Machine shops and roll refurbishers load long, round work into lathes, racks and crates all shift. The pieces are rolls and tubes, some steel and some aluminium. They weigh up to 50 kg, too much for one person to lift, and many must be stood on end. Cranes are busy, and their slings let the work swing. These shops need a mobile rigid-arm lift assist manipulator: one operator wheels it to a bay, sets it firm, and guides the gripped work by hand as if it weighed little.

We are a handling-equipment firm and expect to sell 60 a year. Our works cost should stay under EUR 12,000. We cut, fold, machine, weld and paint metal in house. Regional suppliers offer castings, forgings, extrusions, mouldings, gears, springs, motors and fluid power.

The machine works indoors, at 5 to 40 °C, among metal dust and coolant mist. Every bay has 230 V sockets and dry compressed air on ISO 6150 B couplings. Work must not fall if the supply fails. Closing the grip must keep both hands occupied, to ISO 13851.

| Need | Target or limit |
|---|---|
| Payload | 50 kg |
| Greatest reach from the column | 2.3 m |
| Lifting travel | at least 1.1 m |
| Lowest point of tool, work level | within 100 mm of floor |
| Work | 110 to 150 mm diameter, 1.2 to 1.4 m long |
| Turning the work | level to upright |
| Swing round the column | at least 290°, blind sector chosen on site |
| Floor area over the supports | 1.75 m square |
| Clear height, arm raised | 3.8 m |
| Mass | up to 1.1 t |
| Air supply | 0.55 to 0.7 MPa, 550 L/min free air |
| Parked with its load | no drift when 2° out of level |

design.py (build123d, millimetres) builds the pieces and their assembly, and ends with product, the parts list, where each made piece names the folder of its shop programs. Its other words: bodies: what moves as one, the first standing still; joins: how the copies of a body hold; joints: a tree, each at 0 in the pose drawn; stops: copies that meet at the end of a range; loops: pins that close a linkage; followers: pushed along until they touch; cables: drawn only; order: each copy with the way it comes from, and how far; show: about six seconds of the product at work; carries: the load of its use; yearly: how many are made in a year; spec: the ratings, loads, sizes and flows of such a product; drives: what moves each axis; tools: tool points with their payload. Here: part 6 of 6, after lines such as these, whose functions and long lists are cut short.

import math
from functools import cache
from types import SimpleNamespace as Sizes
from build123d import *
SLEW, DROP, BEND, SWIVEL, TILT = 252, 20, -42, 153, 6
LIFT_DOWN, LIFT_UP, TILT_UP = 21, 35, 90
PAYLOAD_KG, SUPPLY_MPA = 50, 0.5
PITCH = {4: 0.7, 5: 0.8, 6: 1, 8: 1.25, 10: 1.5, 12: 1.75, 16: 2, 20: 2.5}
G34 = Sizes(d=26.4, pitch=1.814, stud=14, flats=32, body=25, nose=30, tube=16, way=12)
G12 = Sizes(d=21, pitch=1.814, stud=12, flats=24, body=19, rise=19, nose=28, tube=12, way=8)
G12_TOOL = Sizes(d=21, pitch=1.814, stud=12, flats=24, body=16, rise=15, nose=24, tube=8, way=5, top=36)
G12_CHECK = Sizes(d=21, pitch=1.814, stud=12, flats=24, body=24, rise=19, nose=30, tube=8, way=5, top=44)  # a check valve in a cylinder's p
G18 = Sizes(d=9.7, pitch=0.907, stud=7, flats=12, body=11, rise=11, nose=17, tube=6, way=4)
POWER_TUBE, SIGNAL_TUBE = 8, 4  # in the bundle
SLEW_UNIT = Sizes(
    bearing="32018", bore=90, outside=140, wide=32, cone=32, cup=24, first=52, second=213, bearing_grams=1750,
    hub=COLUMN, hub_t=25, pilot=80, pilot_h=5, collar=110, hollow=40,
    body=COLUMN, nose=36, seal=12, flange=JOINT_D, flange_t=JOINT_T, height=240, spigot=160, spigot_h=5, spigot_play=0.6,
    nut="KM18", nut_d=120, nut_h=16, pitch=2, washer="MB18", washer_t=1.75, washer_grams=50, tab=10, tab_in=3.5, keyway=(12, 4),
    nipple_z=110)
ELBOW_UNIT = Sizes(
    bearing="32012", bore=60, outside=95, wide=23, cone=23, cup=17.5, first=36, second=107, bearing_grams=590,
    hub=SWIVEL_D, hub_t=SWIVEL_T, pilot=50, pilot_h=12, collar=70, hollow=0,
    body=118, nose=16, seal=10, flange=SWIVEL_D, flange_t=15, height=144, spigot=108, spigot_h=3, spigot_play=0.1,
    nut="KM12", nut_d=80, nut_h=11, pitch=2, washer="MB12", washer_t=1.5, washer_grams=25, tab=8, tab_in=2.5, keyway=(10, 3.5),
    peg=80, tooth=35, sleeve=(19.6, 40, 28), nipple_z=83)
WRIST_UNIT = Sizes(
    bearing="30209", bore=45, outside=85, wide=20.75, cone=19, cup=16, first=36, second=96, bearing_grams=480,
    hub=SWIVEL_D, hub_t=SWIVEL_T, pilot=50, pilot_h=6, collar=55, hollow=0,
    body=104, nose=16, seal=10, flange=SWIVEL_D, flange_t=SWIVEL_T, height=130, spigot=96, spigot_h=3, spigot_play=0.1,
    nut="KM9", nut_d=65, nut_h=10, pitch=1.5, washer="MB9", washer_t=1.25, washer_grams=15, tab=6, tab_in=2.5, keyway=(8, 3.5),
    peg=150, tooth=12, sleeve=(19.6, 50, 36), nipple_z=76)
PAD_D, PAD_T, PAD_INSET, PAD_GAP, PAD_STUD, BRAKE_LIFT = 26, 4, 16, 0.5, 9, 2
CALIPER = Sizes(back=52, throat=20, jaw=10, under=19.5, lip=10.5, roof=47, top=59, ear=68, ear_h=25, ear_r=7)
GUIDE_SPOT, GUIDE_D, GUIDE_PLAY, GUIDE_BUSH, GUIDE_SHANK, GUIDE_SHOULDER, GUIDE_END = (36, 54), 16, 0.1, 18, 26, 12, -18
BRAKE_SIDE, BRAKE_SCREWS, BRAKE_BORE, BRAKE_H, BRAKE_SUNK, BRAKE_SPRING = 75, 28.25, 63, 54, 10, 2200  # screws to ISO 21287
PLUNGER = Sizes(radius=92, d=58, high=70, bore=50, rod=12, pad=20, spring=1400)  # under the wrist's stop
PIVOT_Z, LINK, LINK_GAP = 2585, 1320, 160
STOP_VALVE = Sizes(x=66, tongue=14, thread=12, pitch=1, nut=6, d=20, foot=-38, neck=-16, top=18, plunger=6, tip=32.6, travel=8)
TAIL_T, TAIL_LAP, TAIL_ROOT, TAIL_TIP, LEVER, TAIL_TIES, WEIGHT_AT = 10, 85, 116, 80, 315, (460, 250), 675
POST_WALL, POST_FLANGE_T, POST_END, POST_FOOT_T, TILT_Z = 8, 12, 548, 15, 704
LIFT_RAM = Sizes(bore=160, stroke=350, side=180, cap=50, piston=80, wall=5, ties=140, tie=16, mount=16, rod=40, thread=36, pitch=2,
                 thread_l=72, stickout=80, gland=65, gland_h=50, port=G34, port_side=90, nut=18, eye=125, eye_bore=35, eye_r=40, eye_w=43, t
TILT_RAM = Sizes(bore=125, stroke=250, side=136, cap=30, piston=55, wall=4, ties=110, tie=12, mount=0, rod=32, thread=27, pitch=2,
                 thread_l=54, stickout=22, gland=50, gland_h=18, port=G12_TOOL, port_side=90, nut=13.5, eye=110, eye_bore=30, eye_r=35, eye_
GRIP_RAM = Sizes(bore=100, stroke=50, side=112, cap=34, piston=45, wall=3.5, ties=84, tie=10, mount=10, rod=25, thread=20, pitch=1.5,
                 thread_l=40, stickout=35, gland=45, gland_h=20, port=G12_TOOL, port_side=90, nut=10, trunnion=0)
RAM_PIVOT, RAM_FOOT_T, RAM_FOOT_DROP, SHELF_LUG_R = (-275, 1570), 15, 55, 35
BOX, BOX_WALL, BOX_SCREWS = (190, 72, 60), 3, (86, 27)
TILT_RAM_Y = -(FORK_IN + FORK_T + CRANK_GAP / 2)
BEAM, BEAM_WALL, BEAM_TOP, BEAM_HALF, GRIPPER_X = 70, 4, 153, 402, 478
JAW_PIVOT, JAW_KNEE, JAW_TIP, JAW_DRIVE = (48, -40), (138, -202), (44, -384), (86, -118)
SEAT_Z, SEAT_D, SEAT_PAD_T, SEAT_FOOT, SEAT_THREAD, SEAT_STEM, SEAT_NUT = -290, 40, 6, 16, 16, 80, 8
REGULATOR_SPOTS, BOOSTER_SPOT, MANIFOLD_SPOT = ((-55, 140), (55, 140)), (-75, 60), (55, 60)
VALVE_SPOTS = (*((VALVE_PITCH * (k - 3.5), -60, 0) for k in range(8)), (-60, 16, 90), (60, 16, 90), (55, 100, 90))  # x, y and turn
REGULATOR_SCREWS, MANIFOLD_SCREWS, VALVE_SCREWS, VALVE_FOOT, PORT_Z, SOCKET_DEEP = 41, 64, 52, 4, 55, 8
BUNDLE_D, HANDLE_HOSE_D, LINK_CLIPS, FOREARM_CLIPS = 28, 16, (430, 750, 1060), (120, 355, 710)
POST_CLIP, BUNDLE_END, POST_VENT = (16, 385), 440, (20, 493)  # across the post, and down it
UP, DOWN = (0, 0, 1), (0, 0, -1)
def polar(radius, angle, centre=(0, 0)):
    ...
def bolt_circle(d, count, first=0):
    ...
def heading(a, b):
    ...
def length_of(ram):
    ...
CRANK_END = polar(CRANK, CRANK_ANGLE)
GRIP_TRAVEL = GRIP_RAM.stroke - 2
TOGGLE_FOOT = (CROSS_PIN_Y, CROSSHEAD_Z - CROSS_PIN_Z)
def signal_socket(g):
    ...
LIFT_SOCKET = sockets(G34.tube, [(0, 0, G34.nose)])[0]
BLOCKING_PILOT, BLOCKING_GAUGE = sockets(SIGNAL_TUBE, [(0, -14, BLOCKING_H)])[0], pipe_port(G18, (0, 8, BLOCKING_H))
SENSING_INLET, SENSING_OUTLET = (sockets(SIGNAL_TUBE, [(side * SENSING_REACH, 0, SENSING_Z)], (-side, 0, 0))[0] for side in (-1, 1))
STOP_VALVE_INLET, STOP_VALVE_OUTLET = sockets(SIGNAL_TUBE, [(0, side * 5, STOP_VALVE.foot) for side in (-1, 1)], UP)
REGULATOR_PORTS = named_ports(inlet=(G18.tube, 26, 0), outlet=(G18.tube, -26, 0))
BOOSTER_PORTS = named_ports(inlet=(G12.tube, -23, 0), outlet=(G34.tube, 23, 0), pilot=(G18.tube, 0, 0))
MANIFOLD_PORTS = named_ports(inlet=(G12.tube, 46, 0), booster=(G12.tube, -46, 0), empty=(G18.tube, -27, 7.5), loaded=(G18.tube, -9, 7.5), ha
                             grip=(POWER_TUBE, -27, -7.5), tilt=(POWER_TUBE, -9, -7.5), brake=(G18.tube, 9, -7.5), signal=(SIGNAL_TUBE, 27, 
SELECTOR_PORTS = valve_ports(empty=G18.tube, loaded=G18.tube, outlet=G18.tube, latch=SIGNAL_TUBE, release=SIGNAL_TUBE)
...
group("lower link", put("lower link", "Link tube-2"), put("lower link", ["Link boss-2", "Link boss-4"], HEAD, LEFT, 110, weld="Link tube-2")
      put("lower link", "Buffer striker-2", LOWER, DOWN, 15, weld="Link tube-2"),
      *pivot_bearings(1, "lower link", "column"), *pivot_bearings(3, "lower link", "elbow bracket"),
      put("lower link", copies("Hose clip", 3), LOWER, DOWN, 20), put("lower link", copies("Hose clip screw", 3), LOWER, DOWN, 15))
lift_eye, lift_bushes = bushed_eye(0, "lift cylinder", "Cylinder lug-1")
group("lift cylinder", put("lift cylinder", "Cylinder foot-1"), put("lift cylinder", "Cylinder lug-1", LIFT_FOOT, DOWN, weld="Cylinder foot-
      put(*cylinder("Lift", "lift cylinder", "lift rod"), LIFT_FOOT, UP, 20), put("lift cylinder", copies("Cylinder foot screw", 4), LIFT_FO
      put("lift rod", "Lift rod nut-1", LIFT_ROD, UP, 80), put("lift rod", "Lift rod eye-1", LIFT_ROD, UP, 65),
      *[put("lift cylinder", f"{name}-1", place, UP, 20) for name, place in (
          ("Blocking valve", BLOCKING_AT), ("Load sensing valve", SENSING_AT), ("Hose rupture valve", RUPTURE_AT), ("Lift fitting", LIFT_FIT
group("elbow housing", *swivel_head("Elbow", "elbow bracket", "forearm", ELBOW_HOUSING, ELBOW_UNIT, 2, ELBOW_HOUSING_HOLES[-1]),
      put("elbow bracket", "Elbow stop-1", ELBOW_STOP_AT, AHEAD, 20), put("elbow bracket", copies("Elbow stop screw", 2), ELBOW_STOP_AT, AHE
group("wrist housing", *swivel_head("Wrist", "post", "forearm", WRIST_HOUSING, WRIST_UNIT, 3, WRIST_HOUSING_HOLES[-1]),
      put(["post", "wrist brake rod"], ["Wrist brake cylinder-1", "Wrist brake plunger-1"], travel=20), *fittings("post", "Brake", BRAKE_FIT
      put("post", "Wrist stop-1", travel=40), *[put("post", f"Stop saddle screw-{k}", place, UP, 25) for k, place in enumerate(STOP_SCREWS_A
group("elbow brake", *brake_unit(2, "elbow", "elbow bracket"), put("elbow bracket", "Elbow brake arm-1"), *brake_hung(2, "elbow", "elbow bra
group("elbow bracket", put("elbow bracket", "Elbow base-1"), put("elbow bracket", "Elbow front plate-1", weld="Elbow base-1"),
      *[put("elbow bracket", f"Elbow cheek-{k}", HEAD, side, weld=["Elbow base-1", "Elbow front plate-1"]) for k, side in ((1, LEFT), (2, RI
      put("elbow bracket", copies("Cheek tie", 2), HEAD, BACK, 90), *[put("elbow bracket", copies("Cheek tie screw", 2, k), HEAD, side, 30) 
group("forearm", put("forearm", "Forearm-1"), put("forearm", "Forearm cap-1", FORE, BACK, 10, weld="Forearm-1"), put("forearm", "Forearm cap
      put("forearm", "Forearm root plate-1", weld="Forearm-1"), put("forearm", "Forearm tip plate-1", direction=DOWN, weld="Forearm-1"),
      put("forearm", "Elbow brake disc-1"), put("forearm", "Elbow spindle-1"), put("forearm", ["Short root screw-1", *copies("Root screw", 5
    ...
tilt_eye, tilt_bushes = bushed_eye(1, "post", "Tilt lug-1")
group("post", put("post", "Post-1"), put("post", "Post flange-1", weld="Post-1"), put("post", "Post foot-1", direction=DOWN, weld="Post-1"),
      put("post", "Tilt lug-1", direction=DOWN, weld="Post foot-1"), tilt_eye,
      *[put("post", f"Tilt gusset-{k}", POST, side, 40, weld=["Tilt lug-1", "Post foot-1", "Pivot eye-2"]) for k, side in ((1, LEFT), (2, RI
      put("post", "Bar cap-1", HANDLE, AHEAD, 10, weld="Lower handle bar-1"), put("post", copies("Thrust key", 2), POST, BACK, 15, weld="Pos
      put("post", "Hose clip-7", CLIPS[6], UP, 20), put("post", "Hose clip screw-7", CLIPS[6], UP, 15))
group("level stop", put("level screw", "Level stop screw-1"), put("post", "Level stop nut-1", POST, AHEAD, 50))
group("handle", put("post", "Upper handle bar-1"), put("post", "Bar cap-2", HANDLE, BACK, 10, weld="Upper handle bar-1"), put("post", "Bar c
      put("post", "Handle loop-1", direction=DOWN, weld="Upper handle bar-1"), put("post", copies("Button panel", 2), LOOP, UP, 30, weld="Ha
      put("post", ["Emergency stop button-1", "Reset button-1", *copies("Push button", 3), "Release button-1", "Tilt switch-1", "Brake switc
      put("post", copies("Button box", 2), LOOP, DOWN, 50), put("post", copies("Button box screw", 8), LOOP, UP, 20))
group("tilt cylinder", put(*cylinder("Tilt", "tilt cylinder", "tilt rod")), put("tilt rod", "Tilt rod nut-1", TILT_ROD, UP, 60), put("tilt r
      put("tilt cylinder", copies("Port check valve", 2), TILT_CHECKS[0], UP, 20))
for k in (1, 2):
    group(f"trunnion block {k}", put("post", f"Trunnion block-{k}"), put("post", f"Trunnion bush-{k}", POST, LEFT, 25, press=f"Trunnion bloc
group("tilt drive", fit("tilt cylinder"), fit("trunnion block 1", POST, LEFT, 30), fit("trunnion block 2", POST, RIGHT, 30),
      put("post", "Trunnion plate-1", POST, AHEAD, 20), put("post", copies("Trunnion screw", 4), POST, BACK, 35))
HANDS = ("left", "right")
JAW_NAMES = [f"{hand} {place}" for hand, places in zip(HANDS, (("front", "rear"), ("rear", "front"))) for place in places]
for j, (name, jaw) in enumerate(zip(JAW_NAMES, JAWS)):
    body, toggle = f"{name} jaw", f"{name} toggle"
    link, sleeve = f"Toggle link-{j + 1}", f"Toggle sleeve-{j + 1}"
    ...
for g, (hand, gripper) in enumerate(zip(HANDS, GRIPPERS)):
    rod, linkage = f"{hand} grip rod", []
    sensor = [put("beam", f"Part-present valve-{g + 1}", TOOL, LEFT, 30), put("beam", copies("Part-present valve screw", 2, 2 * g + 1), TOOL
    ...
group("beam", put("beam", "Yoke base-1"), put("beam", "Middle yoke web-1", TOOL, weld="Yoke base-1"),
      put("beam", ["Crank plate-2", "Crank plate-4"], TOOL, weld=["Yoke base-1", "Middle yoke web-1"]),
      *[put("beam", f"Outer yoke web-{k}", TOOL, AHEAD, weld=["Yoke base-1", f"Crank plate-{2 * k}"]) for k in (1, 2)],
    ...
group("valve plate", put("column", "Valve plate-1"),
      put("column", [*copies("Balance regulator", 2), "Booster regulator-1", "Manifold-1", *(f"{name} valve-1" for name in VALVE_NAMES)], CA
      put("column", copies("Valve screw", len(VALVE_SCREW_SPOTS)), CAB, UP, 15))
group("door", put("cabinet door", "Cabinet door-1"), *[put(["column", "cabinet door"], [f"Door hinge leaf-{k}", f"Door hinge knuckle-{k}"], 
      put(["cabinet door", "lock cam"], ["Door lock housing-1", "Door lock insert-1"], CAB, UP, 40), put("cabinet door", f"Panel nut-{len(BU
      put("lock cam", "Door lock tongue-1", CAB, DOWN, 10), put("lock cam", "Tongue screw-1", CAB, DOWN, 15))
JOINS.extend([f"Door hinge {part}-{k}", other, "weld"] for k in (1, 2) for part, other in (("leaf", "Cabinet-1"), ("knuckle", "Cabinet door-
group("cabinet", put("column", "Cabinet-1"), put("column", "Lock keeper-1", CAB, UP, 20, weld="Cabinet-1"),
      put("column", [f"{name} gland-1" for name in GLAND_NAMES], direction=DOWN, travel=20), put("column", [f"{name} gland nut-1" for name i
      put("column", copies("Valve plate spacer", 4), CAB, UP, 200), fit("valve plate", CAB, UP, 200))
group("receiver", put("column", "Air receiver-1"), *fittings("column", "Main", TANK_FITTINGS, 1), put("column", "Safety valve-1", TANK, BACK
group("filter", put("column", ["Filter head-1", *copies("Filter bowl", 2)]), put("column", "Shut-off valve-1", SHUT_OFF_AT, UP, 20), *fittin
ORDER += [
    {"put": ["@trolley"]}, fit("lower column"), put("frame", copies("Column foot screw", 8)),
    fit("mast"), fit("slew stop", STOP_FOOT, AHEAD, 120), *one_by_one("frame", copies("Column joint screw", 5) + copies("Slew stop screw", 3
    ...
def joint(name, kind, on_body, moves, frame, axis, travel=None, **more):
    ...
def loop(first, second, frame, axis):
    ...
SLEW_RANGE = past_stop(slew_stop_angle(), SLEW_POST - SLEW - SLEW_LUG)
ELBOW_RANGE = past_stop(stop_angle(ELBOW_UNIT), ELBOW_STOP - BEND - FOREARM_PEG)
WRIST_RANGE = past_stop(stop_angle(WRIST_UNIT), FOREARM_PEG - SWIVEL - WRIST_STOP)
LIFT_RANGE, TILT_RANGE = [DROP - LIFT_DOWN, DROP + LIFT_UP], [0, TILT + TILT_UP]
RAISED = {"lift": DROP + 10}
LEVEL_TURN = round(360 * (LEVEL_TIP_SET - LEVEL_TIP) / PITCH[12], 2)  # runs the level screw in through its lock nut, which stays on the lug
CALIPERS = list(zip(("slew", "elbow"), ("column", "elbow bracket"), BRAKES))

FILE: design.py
# The tool passes the base only with the arm raised, so the elbow and the tilt have their whole travel after the lift.
JOINTS = [
    joint("slew", "hinge", "frame", "column", SLEW_HOUSING * Pos(0, 0, SLEW_UNIT.height / 2), DOWN, SLEW_RANGE),
    joint("lift", "hinge", "column", "upper link", PIVOTS[0], RIGHT, LIFT_RANGE),
    joint("lower link", "hinge", "column", "lower link", PIVOTS[1], RIGHT),
    joint("elbow bracket", "hinge", "upper link", "elbow bracket", PIVOTS[2], RIGHT),
    joint("lift cylinder", "hinge", "column", "lift cylinder", LIFT_FOOT, RIGHT),
    joint("lift rod", "slide", "lift cylinder", "lift rod", LIFT_CYLINDER * Pos(0, 0, length_of(LIFT_RAM)), UP),
    joint("elbow", "hinge", "elbow bracket", "forearm", ELBOW_HOUSING * Pos(0, 0, ELBOW_UNIT.height / 2), UP, ELBOW_RANGE, after={"lift": DROP + LIFT_UP}),
    joint("wrist", "hinge", "forearm", "post", WRIST_HOUSING * Pos(0, 0, WRIST_UNIT.height / 2), DOWN, WRIST_RANGE),
    joint("tilt", "hinge", "post", "beam", TOOL, RIGHT, TILT_RANGE, after=RAISED),
    joint("tilt cylinder", "hinge", "post", "tilt cylinder", TILT_SWING, RIGHT),
    joint("tilt rod", "slide", "tilt cylinder", "tilt rod", TILT_CYLINDER * Pos(0, 0, length_of(TILT_RAM)), UP),
    *[joint(f"{hand} grip", "slide", "beam", f"{hand} grip rod", gripper, UP, [0, GRIP_TRAVEL]) for hand, gripper in zip(HANDS, GRIPPERS)],
    *[joint(f"{name} jaw", "hinge", "beam", f"{name} jaw", jaw * Pos(*JAW_PIVOT, 0), UP) for name, jaw in zip(JAW_NAMES, JAWS)],
    *[joint(f"{name} toggle", "hinge", f"{name.split()[0]} grip rod", f"{name} toggle", jaw * Pos(*TOGGLE_FOOT, 0), UP) for name, jaw in zip(JAW_NAMES, JAWS)],
    joint("level stop", "screw", "post", "level screw", LEVEL_NUT_AT, DOWN, [0, LEVEL_TURN], pitch=PITCH[12], after={"tilt": TILT}),
    joint("lower stop valve", "slide", "column", "stop plunger", STOP_VALVE_AT * Pos(0, 0, STOP_VALVE.top), DOWN, [0, STOP_VALVE.travel]),
    *[joint(f"{name} caliper", "slide", body, f"{name} caliper", place * Pos(*GUIDE_SPOT, CALIPER.ear_h / 2 - CALIPER.under), UP, [0, PAD_GAP]) for name, body, place in CALIPERS],
    *[joint(f"{name} brake", "slide", f"{name} caliper", f"{name} brake rod", place * Pos(0, 0, CALIPER.top), DOWN, [0, BRAKE_LIFT + PAD_GAP], after={f"{name} caliper": PAD_GAP}) for name, _, place in CALIPERS],
    joint("wrist brake", "slide", "post", "wrist brake rod", WRIST_BRAKE * Pos(0, 0, PLUNGER.high), UP, [0, BRAKE_LIFT]),
    *[joint(f"castor {k}", "hinge", "frame", f"castor fork {k}", CASTORS[k + 1] * Pos(0, 0, -20), UP) for k in (1, 2)],
    *[joint(f"wheel {k}", "hinge", f"castor fork {k - 2}" if k > 2 else "frame", f"wheel {k}", wheel, UP) for k, wheel in enumerate(WHEELS, 1)],
    joint("cabinet door", "hinge", "column", "cabinet door", HINGES[0], UP, [0, 90], after={"door lock": 90}),
    joint("door lock", "hinge", "cabinet door", "lock cam", LOCK, UP, [0, 90], holds_by=["Door lock housing-1", "Door lock insert-1"]),
]
LOOPS = [
    loop("lower link", "elbow bracket", PIVOTS[3], RIGHT),
    loop("lift rod", "upper link", UPPER * Pos(-LEVER, 0, 0), RIGHT),
    loop("tilt rod", "beam", TOOL * Pos(CRANK_END[0], TILT_RAM_Y, CRANK_END[1]), RIGHT),
    *[loop(f"{name} toggle", f"{name} jaw", jaw * Pos(*JAW_DRIVE, 0), UP) for name, jaw in zip(JAW_NAMES, JAWS)],
]
STOPS = [{"joint": name, "at": round(value, 2), "between": pair} for name, value, pair in (
    *(("slew", end, ["Slew striker-1", f"Slew damper-{k}"]) for k, end in enumerate(SLEW_RANGE, 1)),
    *(("elbow", end, ["Elbow stop-1", "Elbow buffer sleeve-1"]) for end in ELBOW_RANGE),
    *(("wrist", end, ["Wrist stop-1", "Stop buffer sleeve-1"]) for end in WRIST_RANGE),
    ("lift", LIFT_RANGE[0], ["Buffer striker-2", "Lower lift buffer-1"]), ("lift", LIFT_RANGE[1], ["Buffer striker-1", "Lift buffer-1"]),
    ("tilt", TILT_RANGE[0], ["Middle yoke web-1", "Level stop screw-1"]), ("tilt", TILT_RANGE[1], ["Middle yoke web-1", "Tilt stop screw-1"]),
    ("level stop", LEVEL_TURN, ["Level stop screw-1", "Middle yoke web-1"]),
    *(stop for k, name in enumerate(("Slew", "Elbow"), 1) for stop in (
        (f"{name.lower()} caliper", 0, [f"Caliper hanger nut-{k}", f"{name} brake arm-1"]), (f"{name.lower()} caliper", PAD_GAP, [f"Backing pad-{k}", f"{name} brake disc-1"]),
        (f"{name.lower()} brake", BRAKE_LIFT + PAD_GAP, [f"Brake plunger-{k}", f"{name} brake disc-1"]))),
    ("wrist brake", BRAKE_LIFT, ["Wrist brake plunger-1", "Wrist brake ring-1"]),
    ("cabinet door", 0, ["Door lock housing-1", "Lock keeper-1"]), ("cabinet door", 90, ["Cabinet door-1", "Door hinge leaf-1"]))]
FOLLOWERS = [{"joint": "lower stop valve", "between": ["Lower stop plunger-1", "Link tube-2"], "toward": -1}]


def thrust(ram):
    return SUPPLY_MPA * math.pi / 4 * (ram.bore ** 2 - ram.rod ** 2)


def lever(axis, pin, foot):
    """In metres, of a cylinder that acts between its foot and a pin."""
    return math.dist(axis, pin) * abs(math.sin(math.radians(heading(axis, pin) - heading(foot, pin)))) / 1000


def drive(name, by, rated, speed):
    """Rated at 0.5 MPa, pulling, on its shortest lever; the peak is at 0.7 MPa."""
    return {"joint": name, "by": by, "rated": round(rated), "peak": round(1.4 * rated), "speed": speed}


def spring_brake(name, by, spring):
    return {"joint": f"{name} brake", "by": by, "rated": spring, "peak": spring, "speed": 20}


# Slew, elbow and wrist are pushed by hand, and have no drive. The brakes are listed as drives with their springs' force; air only lifts them
DRIVES = [
    drive("lift", ["Lift cylinder barrel-1", "Lift cylinder rod-1"], thrust(LIFT_RAM) * lever((0, PIVOT_Z), polar(LEVER, 180 + LIFT_UP, (0, PIVOT_Z)), RAM_PIVOT), 15),
    drive("tilt", ["Tilt cylinder barrel-1", "Tilt cylinder rod-1"], thrust(TILT_RAM) * lever((0, -TILT_Z), CRANK_SPOT, TRUNNION), 30),
    *[drive(f"{hand} grip", [f"Grip cylinder barrel-{k}", f"Grip cylinder rod-{k}"], thrust(GRIP_RAM), 50) for k, hand in enumerate(HANDS, 1)],
    *[spring_brake(name, [f"Brake cylinder-{k}", f"Brake plunger-{k}"], BRAKE_SPRING) for k, name in enumerate(("slew", "elbow"), 1)],
    spring_brake("wrist", ["Wrist brake cylinder-1", "Wrist brake plunger-1"], PLUNGER.spring),
]


# ---------------------------------------------------------------- hoses

def via(body, frame, *points):
    return [(body, Vector(at(frame, *point)), None) for point in points]


def held(body, frame, point, direction):
    return [(body, Vector(at(frame, *point)), Vector(way(frame, direction)))]


def from_fitting(body, place, g):
    return held(body, place, (g.body / 2, 0, g.rise), AHEAD) + held(body, place, (g.nose, 0, g.rise), AHEAD)


def from_socket(body, frame, hole):
    return held(body, frame * seat(hole), (0, 0, -SOCKET_DEEP), UP) + held(body, frame * seat(hole), (0, 0, 0), UP)


def into(mouth):
    return [(body, point, -direction) for body, point, direction in mouth[::-1]]


def out_of_cabinet(k, spot=(0, 0)):
    return [*held("column", GLANDS[k], (*spot, -10), UP), *held("column", GLANDS[k], (*spot, 30), UP)]


def hose(d, *runs, finish="black rubber"):
    """Where no direction is given, the hose runs evenly between its neighbours."""
    points = [point for run in runs for point in run]
    through = []
    for k, (body, point, direction) in enumerate(points):
        if direction is None:
            before, after = point - points[k - 1][1], points[k + 1][1] - point
            direction = (before.normalized() * after.length + after.normalized() * before.length).normalized()
        through.append([body, [round(v, 1) for v in point], [round(v, 3) for v in direction]])
    return {"d": d, "finish": finish, "through": through}


def ports_at(spot, ports):
    x, y, turn = (*spot, 0)[:3]
    return Sizes(**{name: {**hole, "at": tuple(Vector(x, y) + Vector(hole["at"]).rotate(Axis.Z, turn))} for name, hole in ports.items()})


def arch(a, b):
    """A tube between two ports on the valve plate."""
    start, span = Vector(a["at"]), Vector(b["at"]) - Vector(a["at"])
    rise = min(span.length / 2, 85)
    bow = [start + span * (1 - math.cos(turn)) / 2 + Vector(0, 0, rise * math.sin(turn)) for turn in map(math.radians, (45, 90, 135))]
    return hose(a["tube"], from_socket("column", VALVES, a), via("column", VALVES, *bow), into(from_socket("column", VALVES, b)), finish=BLUE)


def to_gland(hole, k):
    """From a port on the valve plate, over the valves, to a gland's inner mouth."""
    (x, y, z), (mouth_x, mouth_y, mouth_z) = hole["at"], (VALVES.inverse() * GLANDS[k] * Pos(0, 0, -10)).position
    bend, past = 4 * hole["tube"], mouth_y + 68
    toward = Vector(mouth_x - x, mouth_y - y).normalized()
    crest = Vector(x, y, z + bend) + toward * bend
    dive = [(mouth_x + (x - mouth_x) / 5, past, (crest.Z + mouth_z) / 2)] if crest.Y > past + bend else []
    return from_socket("column", VALVES, hole) + held("column", VALVES, crest, toward) + via("column", VALVES, *dive)


def into_bundle(hole, spot):
    return hose(hole["tube"], to_gland(hole, 0), held("column", GLANDS[0], (*spot, -10), UP), finish=BLUE)


BLUE = "#2a6fd0 plastic"
MANIFOLD, BOOSTER = ports_at(MANIFOLD_SPOT, MANIFOLD_PORTS), ports_at(BOOSTER_SPOT, BOOSTER_PORTS)
EMPTY, LOADED = (ports_at(spot, REGULATOR_PORTS) for spot in REGULATOR_SPOTS)
SELECTOR, LATCH, INTERLOCK, GRIP_VALVE, HOLD, TILT_VALVE, BRAKE_VALVE, LOWERING, CLAMPED, SUPPLY, RESTRICTOR = map(ports_at, VALVE_SPOTS, (
    SELECTOR_PORTS, LATCH_PORTS, INTERLOCK_PORTS, GRIP_PORTS, HOLD_PORTS, TILT_PORTS, BRAKE_PORTS, LOWERING_PORTS, CLAMP_PORTS, SUPPLY_PORTS, RESTRICTOR_PORTS))
CABINET_TUBES = [(MANIFOLD.booster, RESTRICTOR.inlet), (RESTRICTOR.outlet, BOOSTER.inlet), (BOOSTER.outlet, LOWERING.inlet),
                 (MANIFOLD.empty, EMPTY.inlet), (MANIFOLD.loaded, LOADED.inlet), (EMPTY.outlet, SELECTOR.empty), (LOADED.outlet, SELECTOR.loaded), (SELECTOR.outlet, BOOSTER.pilot),
                 (GRIP_VALVE.gauge, CLAMPED.sense), (CLAMPED.outlet, LATCH.set), (INTERLOCK.unloaded_through, LATCH.reset), (MANIFOLD.latch, LATCH.inlet),
                 (LATCH.outlet, SELECTOR.latch), (LATCH.second_outlet, HOLD.latch), (HOLD.outlet, GRIP_VALVE.grip),
                 (INTERLOCK.release_through, LOWERING.release), (LOWERING.through, SELECTOR.release), (INTERLOCK.outlet, GRIP_VALVE.release),
                 (MANIFOLD.handle, SUPPLY.inlet), (MANIFOLD.grip, GRIP_VALVE.inlet), (MANIFOLD.tilt, TILT_VALVE.inlet), (MANIFOLD.brake, BRAKE_VALVE.inlet)]
# The bundle's tubes, and where each lies in the gland: four of 8, two of 6 and seven of 4, of which the last runs on to the blocking valve
BUNDLE_TUBES = [GRIP_VALVE.shut, GRIP_VALVE.open, TILT_VALVE.up, TILT_VALVE.down, SUPPLY.outlet, BRAKE_VALVE.arm,
                HOLD.buttons, INTERLOCK.release, TILT_VALVE.lift, TILT_VALVE.lower, BRAKE_VALVE.free, CLAMPED.inlet]
PILOT_SPOTS = bolt_circle(4.8, 3)
BUNDLE_SPOTS = [*bolt_circle(11.4, 4), *bolt_circle(21.4, 2, 45), *bolt_circle(23.6, 4), polar(11, 124), polar(11, 146), polar(11, 315)]
SUPPLY_COILS = [(*polar(175 + 12 * k % 60, -110 - 60 * k, (-1060 + 3 * k, 1300 - 16 * k)), 7 + 12 * (k // 6)) for k in range(1, 21)]
HANDLE_COIL = [(x, -48 - 3 * k, z) for k in range(7) for x, z in [polar(52, -90 - 60 * k, (-440, -504))]]


def in_clips(body, clips, direction):
    return [point for clip in clips for point in held(body, clip, (0, CLIP_SIDE, CLIP_RISE + 0.5), direction)]


def from_wrap(x, y):
    """Out of the open end of the bundle's wrap, under the clip on the post."""
    return held("post", POST, (BUNDLE_ON_POST[0] + x, BUNDLE_ON_POST[1] + y, -BUNDLE_END), DOWN)


def from_tee(k, leg):
    return from_socket("beam", TEES[k], TEE_PORTS[leg])


def from_sensor(k, j):
    return from_socket("beam", SENSORS[k], SENSOR_PORTS[j])


def from_top(body, place, g):
    return from_socket(body, place, signal_socket(g))


def to_beam(y):
    """The slack loop over the tilt pin."""
    return via("post", POST, (22, y, -515), (85, y, -590)) + via("beam", TOOL, (175, y + 5, 40), (238, y + 10, -45))


def behind_yoke(z):
    return via("beam", TOOL, (68, 80, z), (48, 135, z), (-20, 152, z - 8), (-140, 100, z - 15))


def from_pilot_gland(k):
    """Three tubes side by side, round the cabinet's rear edge."""
    y = (186, 181, 191)[k]
    return out_of_cabinet(4, PILOT_SPOTS[k]) + via("column", HEAD, (-125, y, 1622), (-175, y - 6, 1628), (-208, y - 4, 1710))


def under_head(z):
    """Over the cabinet and round the column, to the lower stop valve."""
    return via("column", HEAD, (-110, 130, z), (10, 122, z), (82, 84, z), (112, 32, z))


def out_of_box(k, point, direction):
    """Through a wall of a button box, from 10 inside it."""
    return held("post", PANELS[k], Vector(point) - Vector(direction) * 10, direction) + held("post", PANELS[k], point, direction)


# The machine runs on air alone: shop air of 0.55 to 0.7 MPa, 460 L/min at full lifting speed, through 12 x 8 tube.
#   Supply: plug, receiver with its check and safety valves, lockable shut-off and dump valve, filter regulator (locked at 0.5 MPa), manifold.
#   Lift: the selector passes the "empty" (0.29 MPa) or the "loaded" (0.40 MPa for 50 kg, set to the work) regulator to the booster, which feeds the cylinder's rod side
#     through the lowering valve, 16 x 12 tube, and the rupture and blocking valves on the port. The lift speed valve meters the booster's supply, so the cylinder's
#     pressure falls away as soon as the arm outruns 15 degrees a second. With the silencer's throttle (C = 4), an arm that loses 50 kg then peaks at 0.85 m/s, and
#     one that lifts 15 kg on the setting for 50 at 0.7 m/s; the cylinder's end cushion leaves under 30 J for the upper buffers.
#   Grip: two buttons in a row, one for each hand, pilot the spring-centred grip valve through the grip hold valve; the jaws stop when either is let go.
#     It feeds both cylinders through the bundle and the tees. A check valve in each shutting port holds until the opening line pilots it.
#   Taking the load: the shutting line feeds both part-present valves, the Lift button and the clamp sensing valve, in a row. Each part-present valve shuts when its jaws
#     close on nothing, and the clamp sensing valve is shut by the opening line's back pressure until both pistons bear. So only Lift, with work clamped in both grippers,
#     sets the load latch. The latch is a memory valve that the manifold feeds: it holds the selector at "loaded" and the grip valve at "shut", whatever tube fails outside.
#   "Unloaded" is a signal of air, from the manifold through the lower stop valve and the load sensing valve, so a lost tube reads as "loaded". The load sensing valve is
#     screwed into the cylinder's side of the blocking valve, and opens under 0.31 MPa. The lower stop valve vents the signal while the arm lies on its own buffer,
#     where the cylinder's pressure says nothing of the work. Only this signal resets the latch.
#   Release: its shrouded button, while held, sends the selector to "empty" and shuts the lowering valve down to its by-pass, so the work sinks at 0.1 m/s.
#     While it hangs, its weight keeps the cylinder at the loaded pressure. The interlock valve opens the jaws only on Release and "unloaded" together.
#   Tilt: its switch pilots the closed-centre tilt valve and the check valves in the cylinder's ports, so the beam stays where it is let go, or where a tube fails.
#     It is run against a stop screw at level and at upright.
#   Brakes: their switch lifts the slew brake by a tube of its own, and the elbow and wrist brakes through the bundle; without air their springs hold.
#   Stop: the supply sensing valve, open over 0.42 MPa, feeds Release and the mushroom valve; that feeds the reset valve, and that Grip, Tilt, Brakes and the blocking valve's pilot.
#     Either vents them: the brakes fall in, the lift is blocked, tilt and moving jaws stop, and lifted work stays clamped. Nothing starts again until Reset is pressed.
#     With the mushroom in, Release still frees what is caught in jaws that carry no load. The bleeds on the port valves let the cylinders down for service.
CABLES = [
    hose(G12.tube, from_fitting("column", TANK_FITTINGS[0], G12), via("column", HEAD, (-45, -425, 1950), (-25, -440, 1840), (0, -410, 1700), (0, -387, 1560)),
         via("frame", WORLD, (-398, 100, 1380), (-387, 100, 1165), (-420, 112, 1045), (-590, 180, 960), (-677, 290, 925), (-640, 390, 890), (-550, 400, 830), (-485, 330, 760), (-465, 245, 680),
             (-510, 190, 615), (-611, 210, 572), (-737, 320, 570), (-722, 440, 585), (-645, 490, 540), (-581, 470, 450), (-589, 440, 355), (-677, 470, 280), (-800, 570, 225), (-1000, 850, 70),
             *SUPPLY_COILS, (-900, 760, 110), (-720, 400, 200), (-600, 245, 205), (-420, 80, 196)), held("frame", COUPLING, (0, 0, 0), UP), held("frame", COUPLING, (0, 0, SOCKET_DEEP), UP)),
    hose(G12.tube, from_fitting("column", TANK_FITTINGS[1], G12), via("column", HEAD, (60, -378, 1880), (125, -345, 1860), (166, -275, 1905)), into(from_fitting("column", FILTER_FITTINGS[1], G12))),
    hose(G12.tube, to_gland(MANIFOLD.inlet, 1), out_of_cabinet(1), via("column", HEAD, (78, 205, 1605), (128, 150, 1612), (160, 75, 1680), (170, 20, 1780), (170, -22, 1910)),
         into(from_fitting("column", FILTER_FITTINGS[0], G12))),
    hose(G34.tube, to_gland(LOWERING.outlet, 3), out_of_cabinet(3), via("column", HEAD, (-122, 228, 1595), (-185, 205, 1580), (-228, 172, 1660)), via("lift cylinder", HEAD, (-258, 130, 1880)),
         into(from_socket("lift cylinder", LIFT_FITTING, LIFT_SOCKET))),
    hose(SIGNAL_TUBE, to_gland(MANIFOLD.signal, 4), from_pilot_gland(0), via("column", HEAD, (-198, 165, 1930), (-184, 145, 2150)), under_head(2196),
         into(from_socket("column", STOP_VALVE_AT, STOP_VALVE_INLET))),
    hose(SIGNAL_TUBE, from_socket("column", STOP_VALVE_AT, STOP_VALVE_OUTLET), under_head(2206)[::-1], via("column", HEAD, (-205, 155, 2208)), via("lift cylinder", HEAD, (-268, 171, 2190)),
         into(from_socket("lift cylinder", SENSING_AT, SENSING_INLET))),
    hose(SIGNAL_TUBE, to_gland(INTERLOCK.unloaded, 4), from_pilot_gland(2), via("lift cylinder", HEAD, (-268, 178, 1900)), into(from_socket("lift cylinder", SENSING_AT, SENSING_OUTLET))),
    hose(SIGNAL_TUBE, held("column", GLANDS[0], (*BUNDLE_SPOTS[-1], -10), DOWN), via("column", CAB, (-35, -172, 55), (20, -155, 68), (80, -172, 80)), from_pilot_gland(1),
         via("lift cylinder", HEAD, (-252, 172, 1900), (-268, 186, 2085)), into(from_socket("lift cylinder", BLOCKING_AT, BLOCKING_PILOT))),
    hose(G18.tube, to_gland(BRAKE_VALVE.slew, 2), out_of_cabinet(2), via("column", HEAD, (-45, 155, 1560), (-114, 168, 1450)), into(from_fitting("slew caliper", BRAKE_FITTINGS[0], G18))),
    # The bundle and the handle's hose are wrapped tubes, each drawn as one, with a slack loop at each joint.
    # The tubes to the elbow brake, the tilt valves' pilots and the part-present valves leave by tees in the wrap, and the handle's end inside the boxes
    hose(BUNDLE_D, out_of_cabinet(0), via("column", HEAD, (105, 125, 1535), (172, 35, 1473), (212, -70, 1495), (245, -165, 1600), (262, -212, 1765), (268, -195, 1915), (245, -150, 2040), (235, -95, 2150)),
         via("lower link", HEAD, (290, -45, 2222)), in_clips("lower link", CLIPS[:3], AHEAD), via("elbow bracket", ELBOW, (-195, -35, 125), (-180, -70, 0), (-185, -100, -150)),
         via("forearm", FORE, (-130, -170, -75), (-145, -75, -140), (-95, 10, -130), (15, 40, -80)), in_clips("forearm", CLIPS[3:5], BACK), via("forearm", FORE, (535, 24, -82)), in_clips("forearm", CLIPS[5:6], BACK),
         via("forearm", FORE, (826, 100, -60)), via("post", POST, (205, -55, 110), (230, -170, -20), (195, -215, -75), (125, -235, -115), (25, -145, -205), (-10, -76, -280)),
         in_clips("post", CLIPS[6:], BACK), from_wrap(0, 0)),
    hose(G18.tube, held("elbow bracket", ELBOW, (-179, -69, 3), (0.8, 0.6, -0.1)), via("elbow bracket", ELBOW, (-138, -30, 0), (-123, 25, 2), (-122, 80, 16), (-128, 106, -8)), into(from_fitting("elbow caliper", BRAKE_FITTINGS[1], G18))),

    hose(G18.tube, from_wrap(5, 10), via("post", POST, (28, -50, -515), (80, -45, -545), (122, -25, -505), (78, 25, -410), (30, 85, -325), (2, 128, -150)), into(from_fitting("post", BRAKE_FITTINGS[2], G18))),
    hose(HANDLE_HOSE_D, from_wrap(-7, -1), via("post", POST, (-34, -56, -492), (-85, -46, -518), (-170, -35, -524), (-330, -44, -548), *HANDLE_COIL, (-540, -62, -540), (-620, -75, -505)),
         into(out_of_box(0, (-BOX[0] / 2, 0, BOX_INLET_Z), BACK))),
    hose(HANDLE_HOSE_D, out_of_box(0, (0, -BOX[1] / 2, BOX_INLET_Z), RIGHT), into(out_of_box(1, (0, -BOX[1] / 2, BOX_INLET_Z), RIGHT))),
    hose(POWER_TUBE, from_wrap(-4, 9), via("post", POST, (-32, -46, -474), (-72, -22, -480)), into(from_fitting("tilt cylinder", TILT_CHECKS[1], G12_CHECK))),
    hose(POWER_TUBE, from_wrap(3, -9), via("post", POST, (-26, -62, -484), (-75, -32, -496), (-150, -5, -488), (-205, 0, -420)), via("tilt cylinder", POST, (-255, -12, -200)), into(from_fitting("tilt cylinder", TILT_CHECKS[0], G12_CHECK))),
    hose(SIGNAL_TUBE, from_wrap(-10, 8), via("post", POST, (-36, -46, -462), (-62, -5, -462), (-78, 40, -445), (-105, 56, -425)), into(from_top("tilt cylinder", TILT_CHECKS[1], G12_CHECK))),
    hose(SIGNAL_TUBE, from_wrap(-9, -9), via("post", POST, (-38, -56, -466), (-64, -8, -468), (-72, 42, -420)), via("tilt cylinder", POST, (-105, 52, -240), (-130, 58, -115)), into(from_top("tilt cylinder", TILT_CHECKS[0], G12_CHECK))),
    *[hose(POWER_TUBE, from_wrap(9, 4 - 8 * k), to_beam(-54 - 9 * k), via("beam", TOOL, (218, -46 - 5 * k, -118 + 6 * k), (165, -44, -142 + 15 * k)), into(from_tee(k, 0))) for k in (0, 1)],
    hose(POWER_TUBE, from_tee(1, 1), via("beam", TOOL, (180, 46, -130), (250, 55, -122), (360, 72, -78)), into(from_fitting("beam", GRIP_CHECKS[1], G12_CHECK))),
    hose(POWER_TUBE, from_tee(0, 1), via("beam", TOOL, (180, 48, -145), (300, 74, -148), (370, 74, -156)), into(from_fitting("beam", GRIP_FITTINGS[1], G12_TOOL))),
    hose(POWER_TUBE, from_tee(1, 2), behind_yoke(-122), via("beam", TOOL, (-295, 66, -132), (-385, 74, -88)), into(from_fitting("beam", GRIP_CHECKS[0], G12_CHECK))),
    hose(POWER_TUBE, from_tee(0, 2), behind_yoke(-134), via("beam", TOOL, (-295, 76, -158), (-385, 74, -168)), into(from_fitting("beam", GRIP_FITTINGS[0], G12_TOOL))),
    # The grippers' pilots, the part-present signal through both valves, and the tubes inside the cabinet
    *[hose(SIGNAL_TUBE, from_top("beam", fitting, G12_TOOL), via("beam", gripper, (0, side * 120, 35), (0, side * 130, 82), (0, side * 124, 128)), into(from_top("beam", check, G12_CHECK)))
      for fitting, check, gripper, side in zip(GRIP_FITTINGS, GRIP_CHECKS, GRIPPERS, (-1, 1))],
    hose(SIGNAL_TUBE, from_wrap(2, 0), to_beam(-47), via("beam", TOOL, (248, 10, -105), (290, 62, -122), (370, 84, -118), (470, 70, -114)), into(from_sensor(1, 0))),
    hose(SIGNAL_TUBE, from_sensor(1, 1), via("beam", TOOL, (478, 74, -106), (370, 90, -124), (250, 66, -134), (130, 70, -128)), behind_yoke(-128)[1:],
         via("beam", TOOL, (-295, 84, -142), (-400, 86, -128), (-478, 74, -108)), into(from_sensor(0, 0))),
    hose(SIGNAL_TUBE, from_wrap(-2, -12), to_beam(-70), via("beam", TOOL, (222, -20, -112), (160, 40, -116)), behind_yoke(-115)[1:],
         via("beam", TOOL, (-295, 76, -136), (-400, 80, -122), (-470, 70, -114)), into(from_sensor(0, 1))),
    *[arch(*ends) for ends in CABINET_TUBES], *map(into_bundle, BUNDLE_TUBES, BUNDLE_SPOTS),
]


def station(seconds, slew=0, lift=0, elbow=0, wrist=0, tilt=TILT, grip=0, level=LEVEL_TURN):
    move = {"slew": slew, "lift": lift, "elbow": elbow, "wrist": wrist, "tilt": tilt, "left grip": grip, "right grip": grip, "level stop": level}
    return {"move": move, "seconds": seconds}


ACROSS = dict(slew=-55, elbow=25, wrist=40)
SHOW = [station(0.6, lift=4, grip=GRIP_TRAVEL, level=0), station(0.4, grip=GRIP_TRAVEL), station(0.6), station(1.3, lift=40), station(1.6, lift=40, **ACROSS),
        station(1.1, lift=40, tilt=TILT_RANGE[1], **ACROSS), station(1.1, lift=35, **ACROSS), station(0.9, lift=10, **ACROSS), station(0.5, lift=10, grip=GRIP_TRAVEL, **ACROSS)]

product = {
    "name": "Mobile pneumatic rigid-arm lift assist manipulator",
    "yearly": 60,
    "pieces": PIECES, "bodies": BODIES, "joins": JOINS, "joints": JOINTS, "loops": LOOPS, "stops": STOPS, "followers": FOLLOWERS, "drives": DRIVES,
    # The work lies across both grippers, its middle between them, under the seats. It is named on the beam, which carries both
    "tools": [{"on": "Beam-1", "at": at(TOOL, 0, 0, SEAT_Z - 50 - BEAM_TOP - BEAM), "payload_kg": PAYLOAD_KG}],
    "carries": [{"on": copies("Jaw bar", 4), "newtons": round(9.81 * PAYLOAD_KG)}],
    "cables": CABLES, "order": ORDER,
    "show": SHOW,
    "spec": {"grams": 920000,
             "flows": [{"of": "air", "bar": 7, "in": at(TANK_FITTINGS[0], G12.nose - 3, 0, G12.rise), "out": at(TANK_FITTINGS[1], G12.nose - 3, 0, G12.rise), "bore": G12.way - 1}]},
}
